Hand-over after the visit to the survey-equipment brand.

They want a folding four-rotor drone with a three-axis stabilised camera. They would sell it under their own name to power companies and rescue teams, and have it made under contract. Volume is 20,000 a year.

What they need:
- 43 minutes (0.72 h) in the air with the camera on. Ready to fly like that, under 8 kg.
- 2.7 kg of payload in all: up to 0.93 kg on the stabilised mount and 1.77 kg under the belly. Their lamps and loudspeakers already fix with four M3 screws, 108 x 92 mm apart.
- A battery fault in the air must not bring it down: it must still hover and land.
- It travels in a case 480 x 460 x 530 mm inside, with camera and legs on and propellers off. Arms, legs, batteries and camera must work by hand without tools.
- The camera set is zoom, thermal, wide and laser rangefinder. It must look from 30° up to 30° past straight down, and turn 270° each way so that a target isn't lost.
- It works beside steel masts, where a compass misleads. It must take its heading from satellites and see obstacles on all six sides.
- Rain and spray to IP45, and flying from frost at -20 °C.

Price: they will pay about 3,000 euros ex works, camera included. They would rather carry a few hundred grams than pay for exotic materials.

The maker is a contract manufacturer with board assembly, CNC machining, sheet metal, moulding, casting, painting and final test. It has long-standing suppliers of motors, cells, optics, composites, rubber, springs, forgings, extrusions and fasteners.

The designer's answer:

## What 9 kg and 43 minutes ask of the rotors

With full payload the aircraft weighs about 9 kg, so each rotor hovers on 9 x 9.81 / 4 = 22 N. I take 40 N as full thrust, 1.8 times that.

Flight time sets the rotor size. Four 533 mm discs need about 395 W of ideal power at 7.13 kg, the weight with the camera. With rotors at 70 % and motors with controllers at 85 %, plus 35 W for electronics, that is about 700 W. Two 274 Wh packs then last 548 / 700 = 0.78 h. With 406 mm rotors the same sum gives about 910 W and 0.60 h, which fails.

At 9 kg each shaft takes about 200 W at an estimated 3,500 rpm, or 0.55 N m. The 60 mm direct-drive outrunner is rated at 0.6 N m and peaks at 1.2. Full thrust needs 0.55 x 40 / 22 = 1.0 N m. A gearbox would add wear and noise for torque that isn't needed.

Each motor is canted 3° about its arm. At hover this adds 22 N x sin 3° x 0.46 m = 0.53 N m of turning moment at a front rotor, about as much as the rotor's own drag gives.

## Room for discs, antennas and camera

The motors stand 895 mm apart diagonally. The nearest discs, front to rear, are at least 585 - 533 = 52 mm apart.

The rotors hang under the arms. If they stood on top, the blades would strike anything tall at the tips, and the tips are where I want the antennas. The link antennas stand in slim fins on the front tips. The satellite antennas sit on the rear tips, about 665 mm apart, a long base for a heading.

Hung under the belly's middle, the gimbal would cover the 108 x 92 mm payload pattern and stand in the downward sensors' view. It therefore hangs at the nose, with its yaw axis 141 mm ahead of the centre.

## Arms that fold past each other

The front arms swing back 110° on upright pins. If the rear arms swung forward on upright pins too, they would lie at the same height beside the same short body, and collide. The rear pins lean 30°, so the rear arms rise as they fold and their motors end 137 mm higher.

Folded, the aircraft measures about 426 x 413 x 476 mm. The width is the skids': 2 x (192.5 + 14) = 413.

## A lock that carries the thrust

Full thrust puts 40 N x 314 mm = 12.6 N m on a front hinge. A toggle latch beside the pin would be quicker, but it wears loose and a loose arm shakes. I use a screwed sleeve instead. It runs on an M30 x 2 thread on the arm and closes over a half-round tongue on the fixed lug. The tongue is a 6° cone, and two spare turns take up 0.8 mm of diameter as it wears.

The front tongue sees about 12.6 N m / 780 mm³ = 16 MPa. The leaning rear one is also bent its thin way, and I estimate just under 40 MPa. Die-cast A380 yields near 160.

The arm is a bought carbon tube, 24 mm across with a 1 mm wall. Where it leaves its root it sees 11.2 N m / 399 mm³ = 28 MPa.

## Two batteries behind one lever

One large pack would be lighter, but its failure is a crash. Two 12-cell packs feed the power board, each through its own switches, 40 A time-lag fuse and ideal diode. Hover at 9 kg on one pack takes about 980 W / 44 V = 22 A. A 25 A fuse would just carry that, but a hard climb would blow it, and the aircraft would fall. The AWG12 leads are listed for 30 A. Whether they, the switches and the ideal diodes also bear the fuse's 40 A is still to be worked out.

When one pack is lost, the flight board limits thrust so that the other gives no more than 30 A, three quarters of its fuse's rating. That is 30 x 44 = 1,320 W, enough to lift about 1.2 times the weight at 9 kg. Full thrust takes about 53 A, which the fuse must bear for the second that the cut-back may take.

The packs slide out rearward on either side of a divider. A quarter-turn lever on the divider bars both, held by a sprung detent. The packs push on the lever and its screw's head, so they can't lift the lever off the detent. A 40 W foil in each pack warms the cells in frost.

## A steady picture through 270° each way

Two fixed stop lugs 15° wide allow 360 - 30 = 330° in all, or 165° each way. A floating stop ring between head and arm doubles this to 330° each way, and use ends at 320°.

The three axes are direct-drive motors of 0.08 N m with two thin bearings each. Roll and pitch cross within 5 mm of the camera's centre of mass. Even if the full 0.93 kg hung that far off, it would need only 0.93 x 9.81 x 0.005 = 0.046 N m.

The mount hangs on four hollow silicone balls. I estimate about 15 Hz, well below the rotors' 50 Hz or more. A headed pin through each ball catches the camera if the ball tears.

## Cooling apart from the boards

The vision processor gives off 5 W inside a closed top. A blower draws outside air through a duct, over a finned heat sink and out, without letting it reach a board. Water that passes the meshes leaves by a 5 x 2 mm weep into a kerbed pan, and then drains into the open battery bay. The radio has no fan: a finned pan in the belly gives its heat to the rotors' wash.

## Legs for a 3 g landing

At 3 g and 9 kg each leg takes 132 N. Where the 20 mm carbon strut leaves the ferrule glued to its top, the moment is 132 N x 108 mm = 14.3 N m, or 38 MPa. The lower socket screws pull at about 390 N each. Their inserts are therefore set from inside the frame and hold by their flanges.

## What 20,000 a year makes of the pieces

This volume pays for tools. The frame, tip covers, sleeves and blades are moulded in 30 % glass-filled nylon, which also lets the antennas through. Shells are PC-ABS with sides leaning 0.55° for draft. Pack cases are a flame-retardant grade.

Lugs, roots, brackets and gimbal housings are die-cast aluminium, machined only at threads, bores and seats. Magnesium and carbon-filled nylon would be lighter, but the weight limit has room and the price doesn't. The motors' bearing seats are turned from bar. Motor bells are forged and then turned. Hub plates are stamped.

Motor cores, bearings, camera modules, stereo units, cells, carbon tubes and screws are bought.

## Cables, assembly and service

Power, bus, pulse and antenna leads run inside each arm, with slack for folding. Fine flex leads pass through the gimbal's hollow shafts.

The frame comes first, then pack sockets, divider and arms. The lower boards go in from below, followed by tray, processor and sensors, then nose, lid and belly. Legs, camera mount, gimbal and propellers go on last, then the packs and their lever. The lid comes off by eight screws. A motor pod comes off by four clamp screws, once its leads are unplugged.

## Check against the brief

- **Flight time, 0.72 h:** to be tested. The sum gives 0.78 h on a full charge, so 0.72 h uses 92 % of it.
- **Under 8 kg:** met, 7.13 kg.
- **Payload, 0.93 + 1.77 kg:** met on thrust. Hover at 9 kg takes an estimated 0.55 N m of the motors' rated 0.6, so their heating with full payload is to be tested. The belly has M3 inserts at 108 x 92 mm; their hold in the cover is to be tested.
- **One battery lost:** met on current. Hover takes 700 W / 44 V = 16 A at 7.13 kg and 22 A at 9 kg, of the 30 A that one pack may give. Hover and landing on one pack, and the cut-back when a pack is lost at full thrust, are to be tested. A hard climb on one pack is not possible.
- **Case:** met, 426 x 413 x 476 mm without blades.
- **No tools:** met for arms, legs, packs and camera. Each propeller needs a key for two screws.
- **Camera set and angles:** met. The camera holds all four modules. Pitch stops stand at +42.5° and -132.5°; yaw gives 320° each way.
- **Satellite heading:** to be tested.
- **Six sides seen:** met. There is a stereo pair for each.
- **IP45:** not met as drawn, and to be tested once the drains are changed. The drain is sized by sums only, and the gimbal's joints rely on narrow gaps. As drawn, the pan's two 7 x 5 mm drains miss the 4, which must keep out a 1 mm wire. They need a mesh with openings under 1 mm, and the drain's sum must be redone with it.
- **-20 °C:** to be tested.
- **Price:** not costed. Pieces and work must be priced against the 3,000 euros before release. Glass-filled nylon, cast aluminium and bought modules serve it.

Weak spots, of which the first three stay open:
- The gimbal's flex leads bend close to their limit at full yaw. Their life must be tested; if it falls short, yaw must end nearer the 270° asked for.
- The radio's fins lie inside the belly's screw pattern, so a payload with a closed plate must stand off from the belly to let the wash reach them. The buyer has yet to be asked whether their lamps and loudspeakers have such plates.
- The 5 V converter's diode runs hot by estimate, and the packs' standby current is also only worked out. Both must be measured on the first boards.
- The frame, top cover, pack shell and front tip cover have narrow shut-off edges in their moulds, which will need upkeep.
- The top cover and exhaust duct keep some sharp inside corners.

design.py (build123d, millimetres) builds the pieces and their assembly, and ends with product, the parts list, where each made piece names the folder of its shop programs. Its other words: bodies: what moves as one, the first standing still; joins: how the copies of a body hold; joints: a tree, each at 0 in the pose drawn; stops: copies that meet at the end of a range; followers: pushed along until they touch; springs: their two ends; order: each copy with the way it comes from, and how far; show: about six seconds of the product at work; pushed: stays until it is moved on; yearly: how many are made in a year; spec: the ratings, loads, sizes and flows of such a product; drives: what moves each axis; tools: tool points with their payload; balances: it walks, flies, swims or balances; harnesses: wires and cables with their ends, holds and runs, cut to length. Part 1 of 4:

FILE: design.py
"""Folding industrial quadcopter with a three-axis gimbal camera. The nose points to -y, the aircraft's left is +x."""

from functools import cache
from math import atan2, copysign, cos, degrees, pi, radians, sin, tan

from build123d import *


# Body. Heights count from the belly's underside; outlines are corners (x, y, radius) of the left half.
BELLY_Z = 257
BELLY_T, RIM_H, ARM_H, DECK_H, TRAY_H, SEAM_H, EAVE_H, ROOF_H, CROWN_H = 2, 3, 14.5, 29, 128, 132, 147, 150.5, 155
FRAME_WALL, SHELL_WALL = 2.2, 1.8
SEAL_W, SEAL_T, SEAL_GAP, NOSE_GAP, PAD_T, PAD_GAP = 1.5, 1.5, 1, 1.1, 1.25, 1  # foam tape and thermal pads, free and squeezed
SIDE_X, FRONT_Y, CHEEK_Y, BULKHEAD_Y, TAIL_Y = 67.5, -137.5, -104, -45, 119
TOWER_PLAN = [(34, -136.6, 6), (66.6, CHEEK_Y, 6), (66.6, -72, 30), (55, BULKHEAD_Y, 5)]
TOP_PLAN = [(34, -136.6, 6), (66.6, CHEEK_Y, 6), (66.6, 100, 8), (48, TAIL_Y, 8)]
TOWER_FOOT_H, HULL_DRAFT = 20, 0.55
NOSE_SEAM = [(45, 33), (45, 97), (75, 118), (75, EAVE_H)]
NOSE_SCREWS = [(40.5, 67.5, -126), (66, 123.5, CHEEK_Y)]  # x, height, joint face
NOSE_EYE_X, NOSE_EYE_H, NOSE_EYE_Y = 50, 128, -127
PILOT_X, PILOT_H, NOSE_IR_X, NOSE_IR_H = -12.5, 126, 16.5, (120, 133)
NOSE_UNIT_SCREWS, NOSE_UNIT_Y = [(-34, 106), (34, 106)], -116
PILOT_SCREWS, PILOT_Y = [(-27, 139), (2, 139)], -125
EYE_H, SIDE_EYE_Y, SIDE_BASE, REAR_BASE, IR_PITCH = 139.5, -5, 118, 102, 12
UP_EYE_Y, UP_BASE, LAMP_BASE, DOWN_EYE_Y = 95, 100, 51, 91
EYE_D, IR_D, LAMP_D, PILOT_D, BEACON_D = 12, 9.5, 19, 25, 12
SIDE_EYE_X, BEZEL_H, TAIL_EYES = 63.7, 1.2, [(REAR_BASE / 2, EYE_D, 114.2), (IR_PITCH / 2, IR_D, 116.1)]  # x, diameter, inner face
LEDGE_W, LEDGE_T = 1, 0.8  # under each window of the hull
BEACON_Y, BUTTON_Y, BUTTON_D, BELLY_BEACON_Y = 13, 56, 15, -20
COVER_SCREWS, COVER_SEAT_H = [(58.5, 86), (59.5, 26), (59.5, -36), (56, -99)], 146.5
TRAY_SCREWS, DIVIDER_SCREWS_Y = [(60.5, -80), (40, -50.5)], (-30, 38, 80)
GROOVES, GROOVE_PITCH, GROOVE_W = 9, 6.6, 3.2
LINE_W, LINE_DEPTH, FRAME_LINE_Y, PACK_LINE_Y = 1.2, 0.35, 35, -22
RACK_HOLES = [(42, -47), (41, -112)]
PAYLOAD_SCREWS = [(54, -46), (54, 46)]  # M3 inserts for the belly's payload, beside the screws into the frame
INTAKE, OUTLET, PORT_X, PORT_Y = (3, 28, -126, -110), (39, 51, 32, 73), 44, -11
DUCT, DUCT_H = (-31, 31, -129.2, -58), (143.2, 148.2)
EXHAUST_FLOOR, DUCT_WALL, MESH_LEDGE = [(17, 140.6), (22, 143.4)], 1.2, 2.4  # y and height of its step
WEEP, DRIP_PAN, KERB, PAN_DRAIN = (5, 2), (-22.5, 22.5, -99, -33.5), (1.1, 3), (7, 14, -40, -35)  # the way out for water that passes the meshes
FLAP_PLAN = [(-6, -24, 1.5), (3, -24, 2), (11, -14, 2), (11, 14, 2), (3, 24, 2), (-6, 24, 1.5)]
BASE_BOARD_H, CORE_BOARD_H, SENSOR_SEAT_H, DOWN_SEAT_H = 22, 136, 137, 12
BLOWER_Y, BLOWER_SCREWS, CHIP_Y = -76, [(-17, -17), (17, 17)], -27
SINK_HALF, SINK_BASE, SINK_SCREWS, SENSOR_EAR_X = 22, (18, 3.5), [(-14, -45), (14, -9)], 22
SOCKET_Y, SOCKET_D, PLUG_DROP = -84, 12, 12  # the gimbal port's socket in the belly
RADIO_CHIP_Y, BGA_H, RADIO_SINK = 36, 1, (-21, 21, 26.5, 48)
BUSH_HOLE, BUSH_LIP, SLEEVE_LIP, WEIGHT = 4.5, 1.4, 0.6, (33, 18, 3)  # gel bushes and weight of the flight board

# Circuit boards: half width, front edge, rear edge, screw holes
POWER_BOARD = (51, -63, 10, [(-46, -38), (46, -38), (-22, 6), (22, 6)])
RADIO_BOARD = (31, 18, 50, [(-27.5, 34), (27.5, 34)])
FLIGHT_BOARD = (27, 54, 82, [(x, y) for x in (-23, 23) for y in (58, 78)])
CORE_BOARD = (29, -52, 70, [(-25, -17), (25, -17), (-25, 66), (25, 66)])
BOARD_T, THIN_BOARD_T = 1.6, 1.0
PLUGS = {  # nets of the signal plugs, from pin 1 on
    "pack": "SCL SDA KEY", "arm": "MOTORH MOTORL PWM", "lower": "+5V GND CANH CANL", "radio": "+5V GND CANH CANL LINK+ LINK-",
    "flight": "+5V GND CANH CANL MOTORH MOTORL SCL SDA BEACON VSENSE PWM1 PWM2 PWM3 PWM4 LOWER5V",
    "gimbal": "+13V6 +13V6 GND GND CAMH CAML VIDEO+ VIDEO-", "port": "+13V6 +13V6 GND GND CAMH CAML VIDEO+ VIDEO- GND DETECT",
    "core": "+5V +5V +5V GND GND GND CANH CANL VIDEO+ VIDEO- LINK+ LINK- CAMH CAML KEY",
}

# Packs and their lever
PACK_X, PACK_SEAM_X, PACK_Y, PACK_H, PACK_HALF, PACK_WALL, PACK_PLAY = (7, 73), 17, (-41, 117), 78.5, 47, 1.5, 0.25
PLUG_X, PLUG_W, PLUG_L, PLUG_SCREW, BAND_T, PACK_BOARD_Y, CELL_TAB = 22, 10, 30, 21, 2, -33, (40, 33)
PLUG_NOSE, PLUG_KEY, PLUG_FLOAT, RAIL_PLAY = (-47.4, -54), 3, 0.5, 0.2
SENSE_TABS, HEATER_TAB, THERMISTOR_TABS = [(33, 18 - 3.6 * k) for k in range(11)], (46, 25), [(40, -25), (46, -25)]
GAUGE_X, GAUGE_Y, GAUGE_KEY, GAUGE_LAMPS = 72.5, -31, -16.5, (-3, 4, 11, 18)
DIVIDER_HALF, LEVER_Y, LEVER_HALF, LEVER_WAIST, LEVER_T = PACK_X[0] - RAIL_PLAY, 117.4, 26, 6.4, 6
LEVER_FLOOR, LEVER_PIN_L, DETENT_H, DETENT_T, DETENT_HALF, DETENT_POCKET = 4.55, 10, 0.6, 2.4, 5, 5.4

# Arms: hinge station, heading from +x, length to the motor, side and lean of the pin, fold, propeller angle, hand
ARMS = {
    "front left": ((93, -135), -30, 314, 1, 0, 110, -35, -1),
    "front right": ((-93, -135), 210, 314, -1, 0, 110, 12, 1),
    "rear left": ((81, 133), 34, 282, -1, 30, 115, 54, 1),
    "rear right": ((-81, 133), 146, 282, 1, 30, 115, 80, -1),
}
MOTOR_CANT = 3
PIN_Y, PIN_D, KNUCKLE_R, EAR_HALF, SHIM_T, FORK_HALF = 13, 4, 4.5, 4.5, 0.8, 12
COLLAR_X, COLLAR_R, TONGUE_X, TONGUE_R, TONGUE_TAPER, CABLE_BORE, CABLE_Z = -10, 16.5, 17, 15.5, 6, 13, -1.5
TONGUE_EDGE, TONGUE_FILLET = -2, 2.5
TENON_X, TENON_HALF, TENON_TOP, TENON_DRAFT, LUG_SEAT = -37, 13.5, 10, 0.6, 12.7
LUG_SCREWS = [(-31, -10), (-31, 10), (-25, 0)]
ROOT_R, ROOT_END, THREAD_D, THREAD_PITCH, THREAD_X = 13.5, 35, 30, 2, 21
SLEEVE_X, SLEEVE_THREAD, SLEEVE_TRAVEL, SLEEVE_FLUTES = (9, 47), (21, 39), 9, 14  # two turns of thread are left, which draw the cone 0.8 tighter
TUBE_D, TUBE_WALL, TUBE_START, TUBE_SHORT, TUBE_PLUG_X = 24, 1, 8, 5, -12

# Arm tips. The origin is where the motor's axis crosses the tube's.
MOUNT_R, FLOOR_Z, HUB_Z, SKIRT_Z, CLAMP_X = 34, -27, -29.5, -34, -37
CLAMP_SCREWS, CLAMP_SEAT = [(x, y) for x in (-26, -11) for y in (-15.6, 15.6)], 3.3
CLAMP_SLIT, PEG_X, PEG_D, AERIAL_L = 0.3, -30, 4, 70
TIP_SEAM = [(-45, 0), (17, 0), (30, -25), (45, -25)]
FIN_TOP, RTK_X, RTK_Z, LENS_X, LENS_Z, LENS_HALF = 87, 21, (28, 68), 32.8, (-18, 11), 6
MOTOR_SCREWS = [(-11, -5), (-11, 5), (6.5, -10.3), (6.5, 10.3)]
FET_X, FET_H, PEDESTAL = (8.3, 12.9), 1, (6.6, 15.2, -7, 7)  # the bridge lies on a pad on the mount
ESC_Z, ESC_SCREWS, FEED_X, PHASE_X, WIRE_PITCH = -18.5, [(-17.5, 0), (25, 0)], 3.5, 19, 4.8
SHAFT_D, BEARING_D, BEARING_W, BEARING_Z, SEAT_GRIP = 8, 16, 5, (-32.5, -49.5), 0.01
SPIGOT_D, STATOR_BORE, STATOR_D, STATOR_Z, SLOTS, MAGNETS = 18, 20, 60, -35.5, 24, 28
BELL_R, RING_R, BELL_TOP, MAGNET_Z, PROP_Z, CLIP_Z = 33.8, 32.5, -35, -48, -58, -26.5

# Propellers, 533 x 254. Blade rows: radius, leading edge, trailing edge, angle, thickness, rise
PIVOT_R, HUB_SCREW_R, PLATE_T, BLADE_T, WASHER_T, BUSH_D, BUSH_L = 20, 8, 2, 7.5, 0.4, 8, 9
BLADE_EYE_R, SHANK_END, SHANK_WEB, HUB_SPACER_D, BLADE_FOLD = 8.5, 43, 2.6, 6, (-112, 111)
BLADE_ROWS = [
    (22.5, 6.8, -6.8, 0, 6.8, 0), (28, 7.2, -7.4, 0, 6.3, 0), (34, 9, -11, 6, 5, 0), (40, 11.5, -18.5, 14, 4.5, 0), (46, 13.2, -26, 20, 4.3, 0),  # shank and round shoulder
    (53, 14.1, -30.8, 23.5, 4.3, 0), (62, 14.4, -32.6, 24.5, 4.2, 0.1), (75, 14.1, -32.2, 24, 4.1, 0.5), (95, 13.4, -30, 22, 3.9, 1.3), (120, 12.5, -26.8, 19, 3.5, 2.5),
    (150, 11.4, -23, 16, 3.1, 4.2), (185, 10.1, -18.6, 13.5, 2.6, 6.5), (212, 9.1, -15.2, 12, 2.2, 8.4), (228, 8.5, -13.3, 11, 2, 9.5),
    (237, 7.4, -12.8, 10.5, 1.9, 9.8), (244, 4.4, -13.4, 10, 1.8, 9.6), (251, -0.9, -14.8, 9.5, 1.6, 8.8), (257, -6.8, -16.4, 9, 1.4, 7.8),  # swept, drooped tip
    (262, -12.4, -17.9, 9, 1.2, 6.8), (265.8, -17, -19, 9, 1, 6),
]

# Legs. Lengths count up the strut from the skid's axis.
SKID_X, SKID_Z, SKID_HALF, SPLAY, LEG_D = 192.5, 14, 160, 26.5, 20
SOCKET_S, SPIGOT_S, STRUT_S, LEG_THREAD_D, LEG_PITCH, FERRULE_D = 260, 244, (12.5, 264), 27, 1.5, 22.4
SOCKET_SCREWS, FLANGE_T = [(y, h) for y in (-22, 22) for h in (8, 22)], 4
PILLAR_X, PILLAR_DRAFT, LEG_INSERT_L = 61.7, 0.6, 5.5
TIE_SCREWS = [(62.4, y) for y in (-46, -11, 11, 46)]  # the belly cover ties the legs' seats together

# Gimbal mount, in heights above the ground
YAW_Y, YAW_Z, PITCH_Y, CAMERA_Z, ROLL_Y = -141, 200, -155, 93, -63
DAMPER_R, DAMPER_Z, DAMPER_LEAN, DAMPER_HEADINGS = 81, 204, 30, (-38, 47)  # about the yaw axis; the balls lean outward and aim at the camera
DAMPER_H, BALL_D, NECK_D, RING_EYE_D, EYE_T, EYE_BEVEL, PIN_STEM = 15, 16, 8, 15, 3, 40, (3.6, 7)
DAMPER_BORE, DAMPER_LIP, LIP_H, CATCH_GAP = 5.6, 5.4, 1.6, 2.5
BRACKET_SCREW_X, BRACKET_SCREW_Z, ROD_D, HOOP_CORNER, HOOP_BEND, CROSS_BAR_S, TAB_CHAMFER_Z = 16, 276, 5, (27, -140.4, 270.4), 14, 44, 5.2
STAY_X, STAY_FLOOR, HANGER_X, HANGER_Y, HANGER_T = 34, 3.5, 26, -116, 3
PLATE_WEB, SPIDER_ARM, SPIDER_KNEE = 2.5, (7.4, 4), (33, 30)  # the arms' oval section; radius to their knee, and of its bend
PLATE_Z, RING_Z, BAYONET_Z, BAYONET_TURN, RING_SCREW_R, RING_SCREW_ANGLES = 225, 211, 215, 40, 20.3, (35, 155, 275)
BAYONET_PLAY, RELEASE_Z, BAYONET_CONE, HEAD_GAP, CUSHION_T = 0.3, 219.4, 20, 2.5, 3.5
BAYONET_LUGS = [(0, 17), (120, 10), (240, 10)]  # middle and half width; the wide one fits only its own gap
CAP_D, CAP_Z, BLOCK_D, CONTACTS = 32, (4.6, 10.6), 21.4, 10

# Gimbal motors. The origin is the back of the base's flange
GIMBAL_R, GIMBAL_L, BASE_SCREW_R, ROTOR_SCREW_R, GIMBAL_WALL, SPACER_L = 17, 16, 12.5, 11, 1.5, 3
SMALL_BEARING_D, SMALL_BEARING_W, SMALL_BEARING_Z, WIRE_BORE, LEAD_R = 12, 3.5, (0.6, 8.5), 5.5, 9
BASE_T, SMALL_STATOR_D, SMALL_RING_D = 3, 28, 32.2
SHAFT_FOOT, SHAFT_HEAD, SHAFT_PITCH, SPACER_SHANK, IDLER_Z = -2.4, (11, 0.6), 0.5, 2.9, 9
SHAFT_THREAD_END = SMALL_BEARING_Z[0] + 2 * SHAFT_PITCH  # two spare turns under the inner ring
ROTOR_SPIGOT = (14, 1.5)  # radius and height; it centres the pitch hub

# The gimbal's end stops, in degrees
YAW_RANGE, ROLL_STOPS, PITCH_STOPS, STOP_W = (-320, 320), (-90, 60), (-132.5, 42.5), 15
STOP_RING_Z, STOP_WEB_Z, STOP_R, STOP_PLAY, YOKE_STOP_H = (195, 199.8), (196.8, 198.2), (17.4, 18.7), 0.2, 3.5

# Camera. The origin is where the roll and pitch axes cross, within 5 mm of its centre of mass.
CASE_HALF, CASE_HIGH, CASE_Y, YOKE_X, YOKE_HALF = 42.5, 35, (-46, -36, 36, 52), (44.4, 52), 12
PITCH_HUB_R, PITCH_HUB_X, DOME_H, WELL_R, WELL_RIM_X = 15.5, (43.8, 52.2), 3.2, (17.25, 19), 42.4
SEAT_X, IDLER_X = 29, (37.5, 39.2, 40.7)  # the pitch motor lies sunk in the case; the idler's boss, inner wall and well floor
YOKE_SCREWS, ARM_SCREWS, SEAM_SCREW_SEAT, SEAM_THREAD = [(41.6, 70.8)], [(-108, 186), (-49.4, 128)], 3.5, 5.5  # they join the halves
CASE_SCREWS = [(x, z) for x in (-36.5, 36.5) for z in (-29, 29)]
ZOOM, THERMAL, WIDE, RANGER = (-18, -4), (23, -15), (0, 24), (21, 13.5)
CAMERA_BOARD_Y, CAMERA_BOARD_SCREWS, MODULE_PLUGS = 44, [(-31, -18), (-5, 10)], [(11, -4), (13, -19), (3, 20.5), (14, 12)]
IMAGE_CHIP_X, IMAGE_CHIP_Y, ZOOM_BLOCK, CAMERA_PAD = -17, 46.6, (37, 39, 69), (3, 2.4)  # the pad free and squeezed
OPTIC_SCREWS = {ZOOM: [(-22.3, 20.1), (-18, -28.5), (6.5, -4)], THERMAL: [(8, -21), (30, 0.25)], WIDE: [(-8, 27), (8, 27)], RANGER: [(16, 0.25), (24, 26.7)]}
OPTIC_SEAT_Y, OPTIC_EAR_T, OPTIC_LEDGE, CARD_X, CARD_HALF, MODULE_L = -39, 1.5, 1.2, 8, 9.5, 24
OPTIC_D = {ZOOM: 42, THERMAL: 23, WIDE: 8}
SIDE_RIBS, SIDE_RIB_PITCH, SIDE_RIB_Y = 13, 2.6, (20, 34)


# ---------------------------------------------------------------- features

PLANES = {"z": (Plane.XY, 1), "x": (Plane.YZ, 1), "y": (Plane.XZ, -1)}


def slope(angle):
    return tan(radians(angle))


def polar(radius, angle):
    return radius * cos(radians(angle)), radius * sin(radians(angle))


def both(half):
    """The left half of an outline or a pattern, and its mirror image."""
    return [*half, *[(-p[0], *p[1:]) for p in reversed(half)]]


def rect(u0, u1, v0, v1, radius=0):
    return [(u0, v0, radius), (u1, v0, radius), (u1, v1, radius), (u0, v1, radius)]


def contour(corners, level=0, inset=0, axis="z"):
    """A closed sketch through corners (u, v, radius), square to the axis at that level, drawn in by inset."""
    plane, sign = PLANES[axis]
    if sum(a[0] * b[1] - a[1] * b[0] for a, b in zip(corners, [*corners[1:], corners[0]])) < 0:
        corners = corners[::-1]
    points, bends = [Vector(c[0], c[1], sign * level) for c in corners], []
    for k, point in enumerate(points):
        a, b = (point - points[k - 1]).normalized(), (points[(k + 1) % len(points)] - point).normalized()
        turn = atan2(a.cross(b).Z, a.dot(b))
        point += Vector(0, 0, 1).cross(a + b) * (inset / (1 + a.dot(b)))
        if len(corners[k]) > 2 and corners[k][2]:
            radius = max(corners[k][2] - inset * copysign(1, turn), 0.3)
            run = radius * tan(abs(turn) / 2)
            bends.append([point - a * run, point + (b - a).normalized() * radius * (1 / cos(turn / 2) - 1), point + b * run])
        else:
            bends.append([point])
    edges = []
    for bend, following in zip(bends, [*bends[1:], bends[0]]):
        edges += [Edge.make_three_point_arc(*bend)] if len(bend) == 3 else []
        edges.append(Edge.make_line(bend[-1], following[0]))
    return Wire(edges).moved(plane.location)


def blend(*sections, axis="z"):
    """A ruled loft through sections (corners, level) or (corners, level, inset)."""
    return Solid.make_loft([contour(*section, axis=axis) for section in sections], ruled=True)


def stack(corners, *levels, axis="z"):
    """One outline lofted through levels (place, inset): draft, bevels and rounded edges."""
    return blend(*[(corners, *level) for level in levels], axis=axis)


def pad(corners, start, end, draft=0, axis="z"):
    """An extrusion from start to end that narrows by its draft."""
    if draft:
        return stack(corners, (start, 0), (end, abs(end - start) * slope(draft)), axis=axis)
    plane, sign = PLANES[axis]
    return Solid.extrude(Face(contour(corners, start, axis=axis)), plane.z_dir * sign * (end - start))


def coved(floor, inset, radius):
    """The levels of a pocket's rounded floor edge; the radius points from the floor to the mouth."""
    return [(floor + radius * (1 - sin(radians(angle))), inset + abs(radius) * (1 - cos(radians(angle)))) for angle in (0, 30, 60, 90)]


def turned(profile, u=0, v=0, axis="z"):
    """A profile (radius, place along the axis, corner radius) revolved about the axis through u, v."""
    plane, sign = PLANES[axis]
    face = Face(contour([(p[0], sign * p[1], *p[2:]) for p in profile], axis="y"))
    return Solid.revolve(face, 360, Axis.Z).moved(plane.location * Pos(u, v))


def post(u, v, d, start, end, draft=0, axis="z"):
    """A round boss or hole, d across at its start."""
    return turned([(0, start), (d / 2, start), (d / 2 - abs(end - start) * slope(draft), end), (0, end)], u, v, axis)


def tube(bore, d, start, end, u=0, v=0, axis="z"):
    return turned(rect(bore / 2, d / 2, start, end), u, v, axis)


def rod_path(points, bend):
    """Straight runs through the points, joined by arcs of that radius."""
    points, edges = [Vector(point) for point in points], []
    start = points[0]
    for corner, following in zip(points[1:], points[2:]):
        a, b = (corner - start).normalized(), (following - corner).normalized()
        half = radians(a.get_angle(b)) / 2
        entry, leave = corner - a * bend * tan(half), corner + b * bend * tan(half)
        edges += [Edge.make_line(start, entry), Edge.make_three_point_arc(entry, corner + (b - a).normalized() * bend * (1 / cos(half) - 1), leave)]
        start = leave
    return Wire([*edges, Edge.make_line(start, points[-1])])


def rod(path, wide=ROD_D, high=ROD_D):
    """A round or oval bar, swept along a path."""
    plane = Plane(path @ 0, x_dir=Vector(0, 0, 1).cross(path % 0).cross(path % 0), z_dir=path % 0)
    section = Wire.make_circle(wide / 2, plane) if wide == high else Wire([Edge.make_ellipse(high / 2, wide / 2, plane, first, first + 180) for first in (0, 180)])
    return Solid.sweep(Face(section), path)


def stop_lug(first, start, end, radii=STOP_R, axis="z"):
    """An end stop: a piece of a ring, from the angle first onward."""
    angles = first, first + STOP_W / 2, first + STOP_W
    return pad([*[polar(radii[1], angle) for angle in angles], *[polar(radii[0], angle) for angle in reversed(angles)]], start, end, 0.6, axis)


def window_seat(u, v, d, face, way, axis="z", depth=2):
    """A window's opening with its ledge, which stands on the wall's inner face; way is outward."""
    seat, bore = face + way * LEDGE_T, d / 2 - LEDGE_W
    inner, outer = face - way * depth, seat + way * 4
    return turned([(0, inner), (bore - (depth + LEDGE_T) * slope(HULL_DRAFT), inner), (bore, seat), (d / 2, seat), (d / 2 + 4 * slope(HULL_DRAFT), outer), (0, outer)], u, v, axis)


def pair(solid):
    """A feature of the left side, and its mirror image."""
    return [solid, solid.mirror(Plane.YZ)]


def cut(*solids):
    add(list(solids), mode=Mode.SUBTRACT)


def keep(solid):
    add(solid, mode=Mode.INTERSECT)


def pilot(u, v, start, way, axis="z", d=2.2, depth=6):
    """The cored hole for a thread-forming screw."""
    return post(u, v, 0.8 * d, start, start + way * depth, 0.5, axis)


def tapped(u, v, d, start, end, axis="z"):
    """A blind tapped hole: the thread to end, and the tap drill three pitches further."""
    pitch, way = {2: 0.4, 2.5: 0.45, 3: 0.5}[d], copysign(1, end - start)
    core, floor = (d - pitch) / 2, end + way * 3 * pitch
    return turned([(0, start), (d / 2, start), (d / 2, end), (core, end), (core, floor), (0, floor + way * 0.6 * core)], u, v, axis)


# ---------------------------------------------------------------- places

FLIP = Rot(0, 180, 0)
TO_X, TO_MINUS_X, TO_Y, TO_MINUS_Y = Rot(0, 90, 0), Rot(0, -90, 0), Rot(-90, 0, 0), Rot(90, 0, 0)
BODY = Pos(0, 0, BELLY_Z)
SIDES = [Location(), Rot(0, 0, 180)]
CORNERS = [Pos(*arm[0], ARM_H) * Rot(0, 0, arm[1]) for arm in ARMS.values()]
LUGS = [BODY * corner for corner in CORNERS]
ROOTS = [lug * Rot(arm[4] if arm[3] > 0 else 180 - arm[4], 0, 0) for lug, arm in zip(LUGS, ARMS.values())]
PINS = [root * Pos(0, PIN_Y) * Rot(90 - 90 * arm[3], 0, 0) for root, arm in zip(ROOTS, ARMS.values())]
TIPS = [lug * Pos(arm[2], 0) * Rot(-MOTOR_CANT * arm[3], 0, 0) for lug, arm in zip(LUGS, ARMS.values())]
ROTORS = [tip * Rot(0, 0, arm[6] - arm[1]) for tip, arm in zip(TIPS, ARMS.values())]
LEG = Pos(SKID_X, 0, SKID_Z) * Rot(0, -SPLAY, 0)
LEGS = [side * LEG for side in SIDES]
PACKS = [BODY * Pos(0, 0, PACK_H) * turn for turn in (Location(), FLIP)]
LEVER = BODY * Pos(0, LEVER_Y, PACK_H) * TO_Y
SIDE_UNITS = [Pos(0, SIDE_EYE_Y, EYE_H) * side for side in SIDES]
YAW = Pos(0, YAW_Y)
DAMPER_PLACES = [YAW * Rot(0, 0, heading) * Pos(DAMPER_R, 0, DAMPER_Z) * Rot(0, DAMPER_LEAN, 0) for heading in (*DAMPER_HEADINGS, *[180 - h for h in reversed(DAMPER_HEADINGS)])]
UPPER_EYES, LOWER_EYES = ([place * Pos(0, 0, way * (DAMPER_H + EYE_T) / 2) for place in DAMPER_PLACES] for way in (1, -1))
HOOP_FALL = Vector(HOOP_CORNER) - UPPER_EYES[0].position
HOOP = Pos(0, *HOOP_CORNER[1:]) * Rot(degrees(atan2(HOOP_FALL.Z, HOOP_FALL.Y)), 0, 0)  # the plane of the front bracket
_, STAY_Y, STAY_Z = (HOOP * Pos(0, -CROSS_BAR_S)).position - Vector(0, 0, ROD_D / 2 - 0.5)  # the underside of its cross bar
CAMERA = Pos(0, PITCH_Y, CAMERA_Z)
GIMBAL_MOTORS = [YAW * Pos(0, 0, YAW_Z) * FLIP, Pos(0, ROLL_Y, CAMERA_Z) * TO_MINUS_Y, CAMERA * Pos(SEAT_X, 0) * TO_X]
ARM_CLIP, YOKE_CLIP = Pos(0, -75, 168.7) * Rot(-28, 0, 0), Pos(sum(YOKE_X) / 2, 42) * TO_MINUS_X
BASE_SCREWS = [polar(BASE_SCREW_R, angle) for angle in (45, 135, 225, 315)]
ROTOR_SCREWS = [polar(ROTOR_SCREW_R, angle) for angle in (45, 135, 225, 315)]


# ---------------------------------------------------------------- body

def base_plan():
    """The frame's outline, with a flared stub toward each arm."""
    front, rear = ([(*tuple((CORNERS[k] * Pos(COLLAR_X - 0.1, y)).position)[:2], 3) for y in (-17, 17)] for k in (0, 2))
    side, nose = SIDE_X - 0.2, FRONT_Y + 0.2
    return both([(34, nose, 8), (46, -133.5, 8), *front, (side, -98, 4), (side, 100.5, 4), *rear, (24, TAIL_Y, 12)])


def lean(height, wall=0):
    """A level of the hull, whose sides lean in from the tower's foot."""
    return height, wall + (height - TOWER_FOOT_H) * slope(HULL_DRAFT)


def tenon_taper(x):
    """What a lug's tenon has lost to its draft at the outer edge of a screw's seat."""
    return (COLLAR_X - x - 3) * slope(TENON_DRAFT)


def nose_zone(gap=0):
    return stack(both(NOSE_SEAM), (FRONT_Y - 10, gap), (CHEEK_Y - gap, gap), axis="y")


def lug_socket():
    return pad(rect(COLLAR_X - 6, COLLAR_X + 2, -TENON_HALF - 0.2, TENON_HALF + 0.2), RIM_H - ARM_H - 1, TENON_TOP + 0.1, TENON_DRAFT)


def pillar_face(height):
    """The inner face of a leg's pillar, on which an insert's flange lies."""
    return PILLAR_X + (DECK_H - FRAME_WALL + 0.1 - height) * slope(PILLAR_DRAFT)


def cheek_blend():
    """The swelling behind the lower nose screw."""
    x, h, y = NOSE_SCREWS[0]
    return Pos(x, y - 1, h) * Rot(0, 0, -38) * turned([(0, 0), (6.4, 0), (5.6, 9, 12), (1.5, 19), (0, 19)], axis="y")


def make_centre_frame():
    ceiling = DECK_H - FRAME_WALL
    with BuildPart() as part:
        add(stack(base_plan(), (RIM_H, 0), (DECK_H - 2.5, 0.3), (DECK_H - 0.7, 1), (DECK_H, 2.6)))
        add(stack(both(TOWER_PLAN), lean(TOWER_FOOT_H), lean(TRAY_H - SEAL_GAP)))
        x, h, y = NOSE_SCREWS[1]
        add(pair(turned([(0, y), (3.2, y), (3.2, y + 13, 3), (0, y + 17)], x, h, "y")))
        add(pair(cheek_blend()))
        cut(*[line for y in (-FRAME_LINE_Y, FRAME_LINE_Y)  # seams beside the legs' seats
              for line in pair(pad(rect(SIDE_X - 0.2 - LINE_DEPTH, SIDE_X + 1, y - LINE_W / 2, y + LINE_W / 2), RIM_H, DECK_H, -0.7))])
        add(pair(pad(rect(-27, 27, RIM_H, ceiling), SIDE_X - 2, SIDE_X, axis="x")))  # seats of the leg sockets
        add(pad(rect(-22, 22, 13, 25, 2), FRONT_Y + 2, FRONT_Y, axis="y"))  # seat of the gimbal bracket
        cut(stack(base_plan(), (0, FRAME_WALL), (ceiling - 1.2, FRAME_WALL + 0.3), (ceiling, FRAME_WALL + 1.5)))
        cut(stack(both(TOWER_PLAN), lean(TOWER_FOOT_H, FRAME_WALL), lean(TRAY_H + 1, FRAME_WALL)))
        add(pair(pad(rect(BRACKET_SCREW_X - 4.5, BRACKET_SCREW_X + 4.5, FRONT_Y + 1.5, FRONT_Y + 5.8, 1), NOSE_SEAM[0][1] + 1, 13, 0.6)))
        cut(nose_zone())
        x, h, y = NOSE_SCREWS[0]
        edge = NOSE_SEAM[0][0]
        add(pair(blend(([(x - 3.2, h - 3.2, 3), (edge, h - 3.2), (edge, h + 3.2), (x - 3.2, h + 3.2, 3)], y + 6),
                       ([(x - 3, h - 3, 2.8), (edge, h - 3), (edge, h + 3), (x - 3, h + 3, 2.8)], y), axis="y")))
        cut(*[pilot(x, h, y, 1, "y") for x, h, y in both(NOSE_SCREWS)])
        with Locations(*CORNERS):  # sockets of the hinge lugs
            cut(lug_socket())
            add([post(x, y, 8.6, ceiling - ARM_H + 0.5, TENON_TOP - tenon_taper(x), 2) for x, y in LUG_SCREWS])
            cut(*[turned([(0, 9), (1.7, 9), (1.7, LUG_SEAT), (3.1, LUG_SEAT), (3.2, 15), (0, 15)], x, y) for x, y in LUG_SCREWS])
        for y in {y for y, _ in SOCKET_SCREWS}:  # pillars for the inserts, with gussets up to the deck
            add(pair(pad(rect(PILLAR_X, SIDE_X - 1, y - 5.6, y + 5.6), ceiling + 0.1, RIM_H + 1, PILLAR_DRAFT)))
            for v in (y - 4.5, y + 4.5):
                add(pair(blend((rect(PILLAR_X - 9, SIDE_X - 1.5, v - 0.9, v + 0.9), ceiling + 0.1), (rect(PILLAR_X - 1, SIDE_X - 1.5, v - 0.65, v + 0.65), RIM_H + 1.5))))
        cut(*[hole for y, h in SOCKET_SCREWS for hole in pair(post(y, h, 4, SIDE_X, PILLAR_X - 0.3, axis="x"))])
        cut(*pair(post(BRACKET_SCREW_X, BRACKET_SCREW_Z - BELLY_Z, 4, FRONT_Y, FRONT_Y + 4.5, axis="y")))
        add([post(x, y, 6.8, ceiling + 0.5, RIM_H, 0.6) for x, y in both(TIE_SCREWS)])
        cut(*[pilot(x, y, RIM_H, 1, d=2.9, depth=9) for x, y in both(TIE_SCREWS)])
        add([post(x, y, d, TRAY_H - SEAL_GAP, end, 1) for x, y in both(TRAY_SCREWS) for d, end in ((7, TRAY_H - 7), (4.6, TRAY_H))])
        cut(*[pilot(x, y, TRAY_H, -1, depth=7) for x, y in both(TRAY_SCREWS)])
        seats = [(x, y, BASE_BOARD_H) for board in (POWER_BOARD, RADIO_BOARD) for x, y in board[3]]
        seats += both([(10, DOWN_EYE_Y + 10, DOWN_SEAT_H)]) + [(x, y, BASE_BOARD_H + BUSH_LIP) for x, y in FLIGHT_BOARD[3]]
        add([post(x, y, 5.2, ceiling + 0.5, h, 1) for x, y, h in seats])
        cut(*[pilot(x, y, h, 1, depth=min(5.6, DECK_H - 1 - h)) for x, y, h in seats])
        cut(*[post(0, y, 3.2, ceiling - 1, DECK_H + 1) for y in DIVIDER_SCREWS_Y])
        add(pair(pad(rect(PACK_SEAM_X + RAIL_PLAY, PACK_SEAM_X + 2.3, PACK_Y[0], PACK_Y[1] - 2, 0.8), DECK_H - 0.5, PACK_H - PACK_HALF - PACK_PLAY, 1)))  # pack rails
        window = rect(PLUG_X - PLUG_W / 2 - 3, PLUG_X + PLUG_W / 2 + 3, PACK_H - PLUG_L / 2 - 3, PACK_H + PLUG_L / 2 + 3, 1)
        cut(*pair(pad(window, BULKHEAD_Y + 1, BULKHEAD_Y - 4, axis="y")))
        cut(*[post(x, PACK_H + z, 2.4, BULKHEAD_Y + 1, BULKHEAD_Y - 4, axis="y") for x, z in both([(PLUG_X, -PLUG_SCREW), (PLUG_X, PLUG_SCREW)])])
    return part.part


def belly_screws():
    return [tuple((corner * Pos(x, y)).position)[:2] for corner in CORNERS for x, y in LUG_SCREWS[:2]]


def upright_windows(y):
    """Stereo pair, lamps and infrared pair of the top or the belly: x, y, diameter."""
    return both([(UP_BASE / 2, y, EYE_D), (LAMP_BASE / 2, y, LAMP_D), (IR_PITCH / 2, y, IR_D)])


def make_belly_cover():
    with BuildPart() as part:
        add(stack(base_plan(), (0, 1), (1, 0.1), (BELLY_T, 0)))
        add([rib for y0, y1 in ((-92, -52), (52, 92)) for rib in pair(pad(rect(63.4, 64.8, y0, y1, 0.5), 1, RIM_H + 2.5, 1))])
        add([pad(rect(-56, 56, y - 0.6, y + 0.6, 0.4), 1, BELLY_T + 2, 1) for y in (-70, -36, 14, 52)])
        add([post(x, HANGER_Y, 7, 1, 8.5, 1) for x in (-HANGER_X, HANGER_X)])
        cut(*[pilot(x, HANGER_Y, 0, 1, d=2.9, depth=7.2) for x in (-HANGER_X, HANGER_X)])
        add([post(x, y, 6.4, 1, RIM_H + tenon_taper(LUG_SCREWS[0][0])) for x, y in belly_screws()])
        add([post(x, y, 6, 1, RIM_H, 2) for x, y in both(TIE_SCREWS)])
        cut(*[post(x, y, 3.4, -1, 4) for x, y in belly_screws()], *[post(x, y, 3.2, -1, 4) for x, y in both(TIE_SCREWS)])
        add([post(x, y, 7.8, 1, 7.5, 1) for x, y in both(PAYLOAD_SCREWS)])
        cut(*[post(x, y, 4, 0, 6.2) for x, y in both(PAYLOAD_SCREWS)])
        cut(*[window_seat(x, y, d, BELLY_T, -1) for x, y, d in [*upright_windows(DOWN_EYE_Y), (0, BELLY_BEACON_Y, BEACON_D)]])
        cut(post(0, SOCKET_Y, SOCKET_D, BELLY_T, -1, -1), pad(rect(*RADIO_SINK, 2), BELLY_T, -1, -2))
    return part.part


def radio_seat():
    """Height of the pedestal under the radio's pad."""
    return BASE_BOARD_H - BOARD_T - BGA_H - PAD_GAP


def make_radio_sink():
    """A finned pan that closes an opening in the belly; its pedestal brings the radio's heat out into the rotors' wash."""
    plan, floor, y = rect(*RADIO_SINK, 2), 5.5, RADIO_CHIP_Y
    with BuildPart() as part:
        add([stack(plan, (BELLY_T, -3), (BELLY_T + 1.5, -2.9)), stack(plan, (BELLY_T, -1.6), (floor + 1.5, -1.3))])
        add(pad(rect(-5.5, 5.5, y - 5.5, y + 5.5, 1), radio_seat(), floor + 1, -2))
        cut(stack(plan, (BELLY_T, 0), (floor, 0.2)))
        add([pad(rect(5.5 * k - 0.85, 5.5 * k + 0.85, RADIO_SINK[2] + 1.6, RADIO_SINK[3] - 1.6, 0.7), floor + 0.5, 0, 2) for k in range(-3, 4)])
        cut(pad(rect(-3.5, 3.5, y - 3.5, y + 3.5, 1.5), -1, radio_seat() - 2.5, 1.5))
    return part.part


def detent(half):
    """The ridge of the sprung detent, which holds the lever at each quarter turn, shut or open, against 0.12 N m."""
    return pad(both([(1.5, -0.5), (1 - DETENT_H, DETENT_H)]), -half, half, axis="x")


def detent_grooves():
    return [detent(LEVER_WAIST + 0.2).rotate(Axis.Z, angle) for angle in (0, 90)]


def detent_outline():
    return rect(-DETENT_HALF, DETENT_HALF, -DETENT_HALF, DETENT_HALF, 1)


def detent_pocket():
    return Pos(0, LEVER_Y, PACK_H) * TO_Y * stack(detent_outline(), (-DETENT_POCKET, -0.1), (0, -0.16))


def make_lever_detent():
    """It slides in the divider's square pocket. The packs push on the lever and its screw's head, and so cannot lift the lever off it."""
    with BuildPart() as part:
        add([pad(detent_outline(), -DETENT_T, 0, 1), detent(DETENT_HALF - 0.2)])
        cut(post(0, 0, 4.25, -DETENT_T, 1, -1))
    return part.part


def make_battery_divider():
    outline = rect(BULKHEAD_Y + 0.5, LEVER_Y, DECK_H, TRAY_H, 2)
    with BuildPart() as part:
        add(stack(outline, (-DIVIDER_HALF, 0.07), (0, 0), (DIVIDER_HALF, 0.07), axis="x"))
        for y0, y1 in ((BULKHEAD_Y + 2.7, 7), (9, 59), (61, LEVER_Y - 2.2)):
            cut(*pair(stack(rect(y0, y1, DECK_H + 2.2, TRAY_H - 2.2, 3), (DIVIDER_HALF + 0.1, 0), *coved(0.9, 0.1, 1), axis="x")))
            cut(pad(rect(y0 + 12, y1 - 14, DECK_H + 22, TRAY_H - 22, 8), -1, 1, axis="x"))
        for h, way in ((DECK_H, 1), (TRAY_H, -1)):
            add([post(0, y, 6.4, h + way, h + way * 10.5) for y in DIVIDER_SCREWS_Y])
            cut(*[pilot(0, y, h, way, d=2.9, depth=8.6) for y in DIVIDER_SCREWS_Y])
        floor = LEVER_Y - DETENT_POCKET
        add(pair(pad(rect(floor - 2, LEVER_Y - 1, PACK_H - 7.2, PACK_H + 7.2, 1), 0, DIVIDER_HALF, 1, "x")))
        add(post(0, PACK_H, 8.4, floor, floor - 8.6, axis="y"))
        cut(detent_pocket(), post(0, PACK_H, 4, floor, floor - 6.8, axis="y"))
    return part.part


def sensor_seats():
    sides = [tuple((unit * Pos(46, y)).position)[:2] for unit in SIDE_UNITS for y in (-SENSOR_EAR_X, SENSOR_EAR_X)]
    return sides + both([(38, UP_EYE_Y - 10)])


def make_top_tray():
    floor = TRAY_H + SHELL_WALL
    with BuildPart() as part:
        add(stack(both(TOP_PLAN), (TRAY_H, 1.3), lean(SEAM_H - SEAL_GAP)))
        cut(stack(both(TOP_PLAN), (floor, 1.6 + SHELL_WALL), lean(SEAM_H, SHELL_WALL)))
        cut(pad(rect(-80, 80, FRONT_Y - 5, CHEEK_Y + 0.2), TRAY_H - 1, SEAM_H + 1))
        seats = [(x, y, COVER_SEAT_H) for x, y in both(COVER_SCREWS)] + [(x, y, CORE_BOARD_H) for x, y in CORE_BOARD[3]]
        seats += [(x, y, SENSOR_SEAT_H) for x, y in sensor_seats()] + [(x, BLOWER_Y + y, SENSOR_SEAT_H) for x, y in BLOWER_SCREWS]
        add([post(x, y, 5.2, floor - 0.5, h, 1) for x, y, h in seats])
        cut(*[pilot(x, y, h, -1, depth=min(h - floor, 9)) for x, y, h in seats])
        add(pair(pad(rect(PACK_SEAM_X + RAIL_PLAY, PACK_SEAM_X + 2.3, PACK_Y[0], PACK_Y[1] - 2, 0.8), TRAY_H + 0.5, PACK_H + PACK_HALF + PACK_PLAY, 1)))  # pack rails
        cut(*[post(x, y, 2.5, TRAY_H - 1, floor + 1) for x, y in both(TRAY_SCREWS)])
        cut(*[post(0, y, 3.2, TRAY_H - 1, floor + 1) for y in DIVIDER_SCREWS_Y])
        cut(*pair(pad(rect(25, 47, -96, -58, 5), TRAY_H - 1, floor + 1)))  # cable ways into the tower
        pan, (thick, high) = rect(*DRIP_PAN, 3), KERB
        add(pad(pan, floor - 0.5, floor + high, 1) - stack(pan, (floor - 1, thick), (floor + high + 1, thick - 0.1)))  # drip pan under the blower
        cut(*pair(stack(rect(*PAN_DRAIN, 1), (TRAY_H - 1, -0.05), (TRAY_H + SHELL_WALL / 2, 0), (floor + 1, -0.05))))  # it drains into the open battery bay
    return part.part


def crown_room():
    return stack(rect(-33.5, 33.5, -101, 80, 5), (ROOF_H - SHELL_WALL - 0.1, 0), *coved(CROWN_H - 3, 1.6, -1.2)[1:])


def mouth_bosses(mouth):
    x0, x1, y0, y1 = mouth
    return pair(pad(rect(x0 - 1.5, x1 + 1.5, y0 - 1.5, y1 + 1.5, 3), ROOF_H - 0.5, ROOF_H - 3.4, 2))


def make_top_cover():
    plan, ceiling = both(TOP_PLAN), ROOF_H - SHELL_WALL
    crown = both([(30, -106, 5), (37, -96, 5), (37, 79, 2), (54, 81, 4), (58, 96, 5), (44, 111, 6)])
    with BuildPart() as part:
        add(stack(plan, lean(SEAM_H), lean(EAVE_H), (ROOF_H - 1.2, 2.2), (ROOF_H, 4.8)))
        add(stack(crown, (ROOF_H - 0.5, 0), (CROWN_H - 0.6, 3), (CROWN_H, 4.2)))
        add(pair(turned([(0, 102), (7.4, 102), (7.2, 116, 0.8), (0, 116)], REAR_BASE / 2, EYE_H, "y")))  # rear stereo pods
        add(pair(post(UP_BASE / 2, UP_EYE_Y, EYE_D + 5, ROOF_H - 0.5, CROWN_H - 0.3, 12)))
        for y in (SIDE_EYE_Y - SIDE_BASE / 2, SIDE_EYE_Y + SIDE_BASE / 2):  # bezels of the side stereo pairs
            foot, rim = (rect(y - long, y + long, EYE_H - high, EYE_H + high, high - 0.2) for long, high in ((11, 6.95), (7, 6.8)))
            add(pair(blend((foot, SIDE_EYE_X + 1.4), (rim, SIDE_EYE_X + SHELL_WALL + BEZEL_H), axis="x")))
        cut(stack(plan, lean(SEAM_H - 1, SHELL_WALL), lean(EAVE_H - 0.4, SHELL_WALL), (ceiling, 5)))
        cut(crown_room())
        rib = stack(rect(*DUCT, 4), (DUCT_H[1], 0), (CROWN_H - 2.5, -0.1)) - stack(rect(*DUCT, 4), (DUCT_H[1] - 1, 1.1), (CROWN_H, 1.3))
        add(rib - pad(rect(-40, 40, FRONT_Y, -100.6), ROOF_H - 0.5, CROWN_H))  # seat of the air duct
        cut(stack(rect(-41, 41, 83, 107, 5), (ceiling - 0.1, 0), *coved(CROWN_H - 2.2, 1.6, -1.2)[1:]))
        for k in range(GROOVES):  # ribbed top
            x = (k - (GROOVES - 1) / 2) * GROOVE_PITCH
            cut(pad(rect(x - GROOVE_W / 2, x + GROOVE_W / 2, -97, 76, 1), CROWN_H + 0.1, CROWN_H - 1.4, 5))
        add([post(0, y, d + 5, CROWN_H - 2, CROWN_H + 0.2, 20) for y, d in ((BEACON_Y, BEACON_D), (BUTTON_Y, BUTTON_D))])
        cut(*[window_seat(x, y, d, CROWN_H - 2, 1, depth=5) for x, y, d in upright_windows(UP_EYE_Y)])
        cut(window_seat(0, BEACON_Y, BEACON_D, CROWN_H - 1.2, 1, depth=3), post(0, BUTTON_Y, BUTTON_D, CROWN_H + 1, ceiling - 1, 0.5))
        add([post(x, y, 7, ceiling + 0.5, ROOF_H - 5.4, 2) for x, y in both(RACK_HOLES)])  # blind seats of the inserts for an upper rack
        cut(*[post(x, y, 4, ROOF_H, ROOF_H - 4.3) for x, y in both(RACK_HOLES)])
        for x0, x1, y0, y1 in (INTAKE, OUTLET):  # sunken air mouths, with a ledge for the mesh
            add(mouth_bosses((x0, x1, y0, y1)))
            cut(*pair(stack(rect(x0, x1, y0, y1, 2), (ROOF_H + 1, -0.3), (ROOF_H - 2, 0))))
            cut(*pair(pad(rect(x0 + MESH_LEDGE, x1 - MESH_LEDGE, y0 + MESH_LEDGE, y1 - MESH_LEDGE, 1), ROOF_H, ROOF_H - 4)))
        cut(*pair(stack([(PORT_X + x, PORT_Y + y, r) for x, y, r in FLAP_PLAN], (ROOF_H + 1, -0.4), (ROOF_H - 0.6, -0.3))))
        cut(*pair(pad(rect(PORT_X - 4, PORT_X + 4, PORT_Y - 7, PORT_Y + 7, 3), ROOF_H, ceiling - 1)))  # room for a USB-C plug
        add([post(x, y, 7, ceiling + 0.5, COVER_SEAT_H, 2) for x, y in both(COVER_SCREWS)])
        seat = COVER_SEAT_H + 1.5
        cut(*[turned([(0, seat - 2), (1.25, seat - 2), (1.25, seat), (2.3, seat), (2.4, CROWN_H), (0, CROWN_H)], x, y) for x, y in both(COVER_SCREWS)])
        for offset, d, face in both([(SIDE_BASE / 2, EYE_D, SIDE_EYE_X + BEZEL_H), (IR_PITCH / 2, IR_D, SIDE_EYE_X)]):
            cut(*pair(window_seat(SIDE_EYE_Y + offset, EYE_H, d, face, 1, "x")))
        cut(*[window_seat(x, EYE_H, d, face, 1, "y", face - 96) for x, d, face in both(TAIL_EYES)])
        cut(nose_zone())
    return part.part


def make_air_duct():
    """A trough under the intakes and a shelf over the blower, which can so draw only outside air."""
    (floor, rim), trough = DUCT_H, rect(*DUCT[:3], BLOWER_Y - 20.4, 4)
    with BuildPart() as part:
        add([pad(rect(*DUCT, 4), rim, rim - 1, 1.5), pad(trough, rim, floor, 1.5)])
        cut(stack(trough, (rim, 1.1), *coved(floor + 1.1, 1.2, 0.6)), post(0, BLOWER_Y, 30, rim, floor, 2))
    return part.part


def sink_outline():
    return rect(-SINK_BASE[0], SINK_BASE[0], CHIP_Y - SINK_HALF, CHIP_Y + SINK_HALF)


def exhaust_room(inset):
    """The exhaust duct's body, drawn in by inset at its walls and its floor."""
    _, wide, front, rear = OUTLET
    plan = both([(21.4, DUCT[3], 1.5), (21.4, front - 8, 3), (29, front + 1, 3), (wide - 1.15, front + 1, 2), (wide - 1.15, rear - 1, 2), (28, rear - 1, 3), (14, BUTTON_Y - 12, 3)])
    (y0, low), (y1, high) = EXHAUST_FLOOR
    floor = [(DUCT[3] - 1, low + inset), (y0 - inset / 4, low + inset), (y1 - inset / 4, high + inset), (rear + 1, high + inset), (rear + 1, CROWN_H), (DUCT[3] - 1, CROWN_H)]
    return stack(plan, (CROWN_H - 2, inset), (low - 1, inset + 0.15)) & pad(floor, -SIDE_X, SIDE_X, axis="x")


def under_cover():
    """The room below the top cover's ceiling."""
    return (pad(rect(-80, 80, FRONT_Y, TAIL_Y), PACK_H, ROOF_H - SHELL_WALL) + crown_room()).cut(*mouth_bosses(OUTLET))

def make_exhaust_duct():
    """Sealed to the cover and round the heat sink's base, it leads the blower's air through the fins to the outlets, apart from all boards."""
    low, snout = EXHAUST_FLOOR[0][1], BLOWER_Y + 20.1
    with BuildPart() as part:
        add(exhaust_room(0) & under_cover())
        cut(exhaust_room(DUCT_WALL))
        add(pad(rect(-14.4, 14.4, snout + 0.05, snout + 3.6), low + 0.5, low - 1.8, 1))
        cut(pad(rect(-13.1, 13.1, DUCT[3] - 1, snout), low - 2, CROWN_H, -0.6))  # takes the blower's snout
        cut(pad([(snout, low - 0.7), (snout + 3, low + DUCT_WALL + 0.1), (snout, low + DUCT_WALL + 0.1)], -12, 12, axis="x"))
        cut(stack(rect(-WEEP[0] / 2, WEEP[0] / 2, snout - 1, snout + WEEP[1], 0.6), (low - 2, -0.05), (low - 0.7, 0), (low + 2, -0.1)))  # its lowest point weeps into the tray's pan
        cut(stack(sink_outline(), (low - 0.1, -NOSE_GAP), (low + DUCT_WALL + 0.1, -NOSE_GAP - 0.02)), post(0, BEACON_Y, 5.1, low - 1, low + 2, -1))
    return part.part


def make_nose_cover():
    face = TOWER_PLAN[0][1] + lean(PILOT_H)[1]
    with BuildPart() as part:
        add(stack(both(TOWER_PLAN), lean(DECK_H), lean(EAVE_H + 1)))
        add(pair(turned([(0, NOSE_EYE_Y), (8.6, NOSE_EYE_Y, 1.5), (13.4, CHEEK_Y - 1.5), (0, CHEEK_Y - 1.5)], NOSE_EYE_X, NOSE_EYE_H, "y")))
        add(post(PILOT_X, PILOT_H, PILOT_D + 6, face + 1, face - 1.2, 30, "y"))
        add(pad(rect(NOSE_IR_X - 8, NOSE_IR_X + 8, NOSE_IR_H[0] - 8, NOSE_IR_H[1] + 8, 7.8), face + 1, face - 1.2, 30, "y"))
        cut(stack(both(TOWER_PLAN), lean(DECK_H - 1, SHELL_WALL), lean(EAVE_H + 2, SHELL_WALL)))
        cut(*pair(turned([(0, NOSE_EYE_Y + 2), (7, NOSE_EYE_Y + 2), (11.6, CHEEK_Y), (0, CHEEK_Y)], NOSE_EYE_X, NOSE_EYE_H, "y")))
        keep(nose_zone(NOSE_GAP))
        x, h, y = NOSE_SCREWS[1]
        add([*pair(post(x, h, 7.4, y - NOSE_GAP, y - 3, 3, "y")), *pair(post(x, h, 4.5, y - NOSE_GAP, y, 3, "y"))])
        x, h, y = NOSE_SCREWS[0]
        add(pair(post(x, h, 6.9, y, y - 6, 3, "y")))
        cut(*pair(pad(rect(x - 4, x + 6, h - 3.5, h + 3.5), y, y + 8, -1, "y")))
        for x, h, y in both(NOSE_SCREWS):  # screw pockets
            cut(post(x, h, 2.5, y + 1, y - 2, axis="y"), post(x, h, 4.6, y - 1.5, y - 14, -1, "y"))
        for screws, y in ((NOSE_UNIT_SCREWS, NOSE_UNIT_Y), (PILOT_SCREWS, PILOT_Y)):
            add([post(x, h, 4.8, y, face, -0.7, "y") & stack(both(TOWER_PLAN), lean(DECK_H, 1), lean(EAVE_H, 1)) for x, h in screws])
            cut(*[pilot(x, h, y, -1, "y", depth=8) for x, h in screws])
        cut(window_seat(PILOT_X, PILOT_H, PILOT_D, face + 0.6, -1, "y"), *[window_seat(NOSE_IR_X, h, IR_D, face + 0.6, -1, "y") for h in NOSE_IR_H])
        cut(*pair(window_seat(NOSE_EYE_X, NOSE_EYE_H, EYE_D, NOSE_EYE_Y + SHELL_WALL, -1, "y", 1.2)))
    return part.part


def make_port_flap():
    with BuildPart() as part:
        add(stack(FLAP_PLAN, (0, 0), (1.2, 0.1), (1.8, 0.8)))
        add(stack(rect(-4, 4, -7, 7, 3), (0, -0.25), (-1.2, -0.25), (-1.3, -0.6), (-2.3, 0.1)))  # plug with a bead
        cut(pad(rect(-2.8, 2.8, -5.8, 5.8, 1.8), -2.3, 0, 3))
    return part.part


def make_power_button():
    """A silicone key: its rim buttons into the cover, its stem stands just clear of the core board's switch."""
    stem = CORE_BOARD_H + BOARD_T + 5.4 - CROWN_H
    rim = BUTTON_D / 2 + 0.25
    with BuildPart() as part:
        add(turned([(0, 1.3), (4.6, 1.3), (5, 0.9), (rim + 0.8, 0.9), (rim + 0.8, 0.2), (rim, 0.2), (rim, -3), (rim + 0.4, -3), (rim - 0.4, -4.2),
                    (6.3, -4.2), (6.2, 0.1), (2.2, 0.1), (1.7, stem), (0, stem)]))
    return part.part


def make_battery_lever():
    half, wide = LEVER_HALF, LEVER_WAIST
    with BuildPart() as part:
        add(stack(both([(8, -wide, 10), (half, -4.6, 4), (half, 4.6, 4), (8, wide, 10)]), (0, 0), (LEVER_T - 1, 0.2), (LEVER_T, 1.2)))
        add(blend((rect(-17, 17, -4.4, 4.4, 3), LEVER_T - 1), (rect(-11, 11, -3.4, 3.4, 2.5), LEVER_T + 8)))
        add(post(0, 0, 12, LEVER_T - 1, LEVER_T + 8.4, 2))
        cut(*pair(pad(rect(7.4, half - 3, -2.6, 2.6, 2), 0, LEVER_T - 2, 2)))
        cut(*pair(blend((rect(8, 14.4, -2.2, 2.2, 1.4), LEVER_T - 2.1), (rect(8.2, 10.4, -1.5, 1.5, 0.8), LEVER_T + 5))))
        cut(post(0, 0, 4.25, 0, LEVER_FLOOR), post(0, 0, 7.6, LEVER_FLOOR, LEVER_T + 9, -1))
        cut(*detent_grooves())
    return part.part


def heat_sink_profile():
    half, base = SINK_BASE
    fins = [(3.4 * k + x, z) for k in range(-3, 4) for x, z in ((-0.55, 2), (-0.55, 10), (0.55, 10), (0.55, 2))]
    return [(half, 0), (-half, 0), (-half, base), (fins[0][0], base), *fins[1:-1], (fins[-1][0], base), (half, base)]


def make_heat_sink():
    with BuildPart() as part:
        add(pad(heat_sink_profile(), -SINK_HALF, SINK_HALF, axis="y"))
        cut(*[post(x, y - CHIP_Y, 2, -1, 4) for x, y in SINK_SCREWS])
    return part.part


def make_flight_weight():
    """It steadies the flight board on its gel bushes."""
    with BuildPart() as part:
        Box(*WEIGHT)
    return part.part


# ---------------------------------------------------------------- packs

def pack_outline():
    return rect(*PACK_Y, -PACK_HALF, PACK_HALF, 5)


def gauge_outline():
    return rect(GAUGE_Y - 5, GAUGE_Y + 5, -26, 24, 2)


def gauge_openings():
    lamps = [rect(GAUGE_Y - 1.2, GAUGE_Y + 1.2, z - 1.7, z + 1.7, 0.5) for z in GAUGE_LAMPS]
    return [rect(GAUGE_Y - 3.8, GAUGE_Y + 3.8, GAUGE_KEY - 5.5, GAUGE_KEY + 5.5, 2), *lamps]


def make_pack_shell():
    face, floor = PACK_X[1], PACK_X[1] - PACK_WALL
    with BuildPart() as part:
        add(stack(pack_outline(), (PACK_SEAM_X, 0), (face - 4, 0.5), (face, 4), axis="x"))
        cut(stack(pack_outline(), (PACK_SEAM_X - 1, PACK_WALL), (face - 5.2, PACK_WALL + 0.5), (face - 4.2, PACK_WALL + 0.9), (floor - 0.4, 4.2), (floor, 5.2), axis="x"))
        cut(stack(pack_outline(), (PACK_SEAM_X - 1, 0.63), (PACK_SEAM_X + 1.2, 0.7), axis="x"))  # step for the base's tongue
        cut(pad(rect(PACK_Y[0] - 1, PACK_Y[0] + 3, -PLUG_L / 2 - 0.25, PLUG_L / 2 + 0.25), PACK_SEAM_X - 1, PLUG_X + PLUG_W / 2 + 0.1, 0.6, "x"))
        skin = stack(pack_outline(), (PACK_SEAM_X - 1, LINE_DEPTH), (face - 4.15, 0.5 + LINE_DEPTH), (face - LINE_DEPTH, 4.15), axis="x")
        lines = [rect(PACK_LINE_Y - 0.5, PACK_LINE_Y + 0.5, -PACK_HALF - 1, PACK_HALF + 1), rect(PACK_Y[1] - 3, PACK_Y[1] + 1, -0.5, 0.5)]
        cut(*[pad(line, PACK_SEAM_X + 2, face + 0.1, -0.52, "x") - skin for line in lines])  # line of the end cap, and the seam across the rear
        cut(stack(gauge_outline(), (face + 0.1, -0.3), (GAUGE_X, -0.2), axis="x"))
        cut(*[pad(opening, face, floor - 1, axis="x") for opening in gauge_openings()])
    return part.part


def make_gauge_pad():
    """The charge gauge's clear keypad: four light pipes, and a stem just clear of the pack board's switch."""
    y, key, floor = GAUGE_Y, GAUGE_KEY, PACK_X[1] - PACK_WALL
    with BuildPart() as part:
        add([pad(gauge_outline(), GAUGE_X, GAUGE_X + 0.8, 5, "x"), pad(rect(y - 2, y + 2, key - 4, key + 4, 1.5), GAUGE_X, GAUGE_X + 1.2, 10, "x")])
        add([pad([(GAUGE_X, y - 1), (63.6, y - 1), (63.6, y - 0.5), (65.1, y + 1), (GAUGE_X, y + 1)], z - 1.5, z + 1.5) for z in GAUGE_LAMPS])
        add([stack(opening, (GAUGE_X, -0.15), (floor, -0.15), (floor - 0.1, -0.5), (floor - 1, 0), axis="x") for opening in gauge_openings()])  # barbed plugs
        cut(stack(gauge_openings()[0], (GAUGE_X, 0.8), (floor - 2, 0.7), axis="x"))
        add(pad(rect(y - 1.6, y + 1.6, key - 2, key + 2, 0.6), GAUGE_X, 65.7, axis="x"))
    return part.part
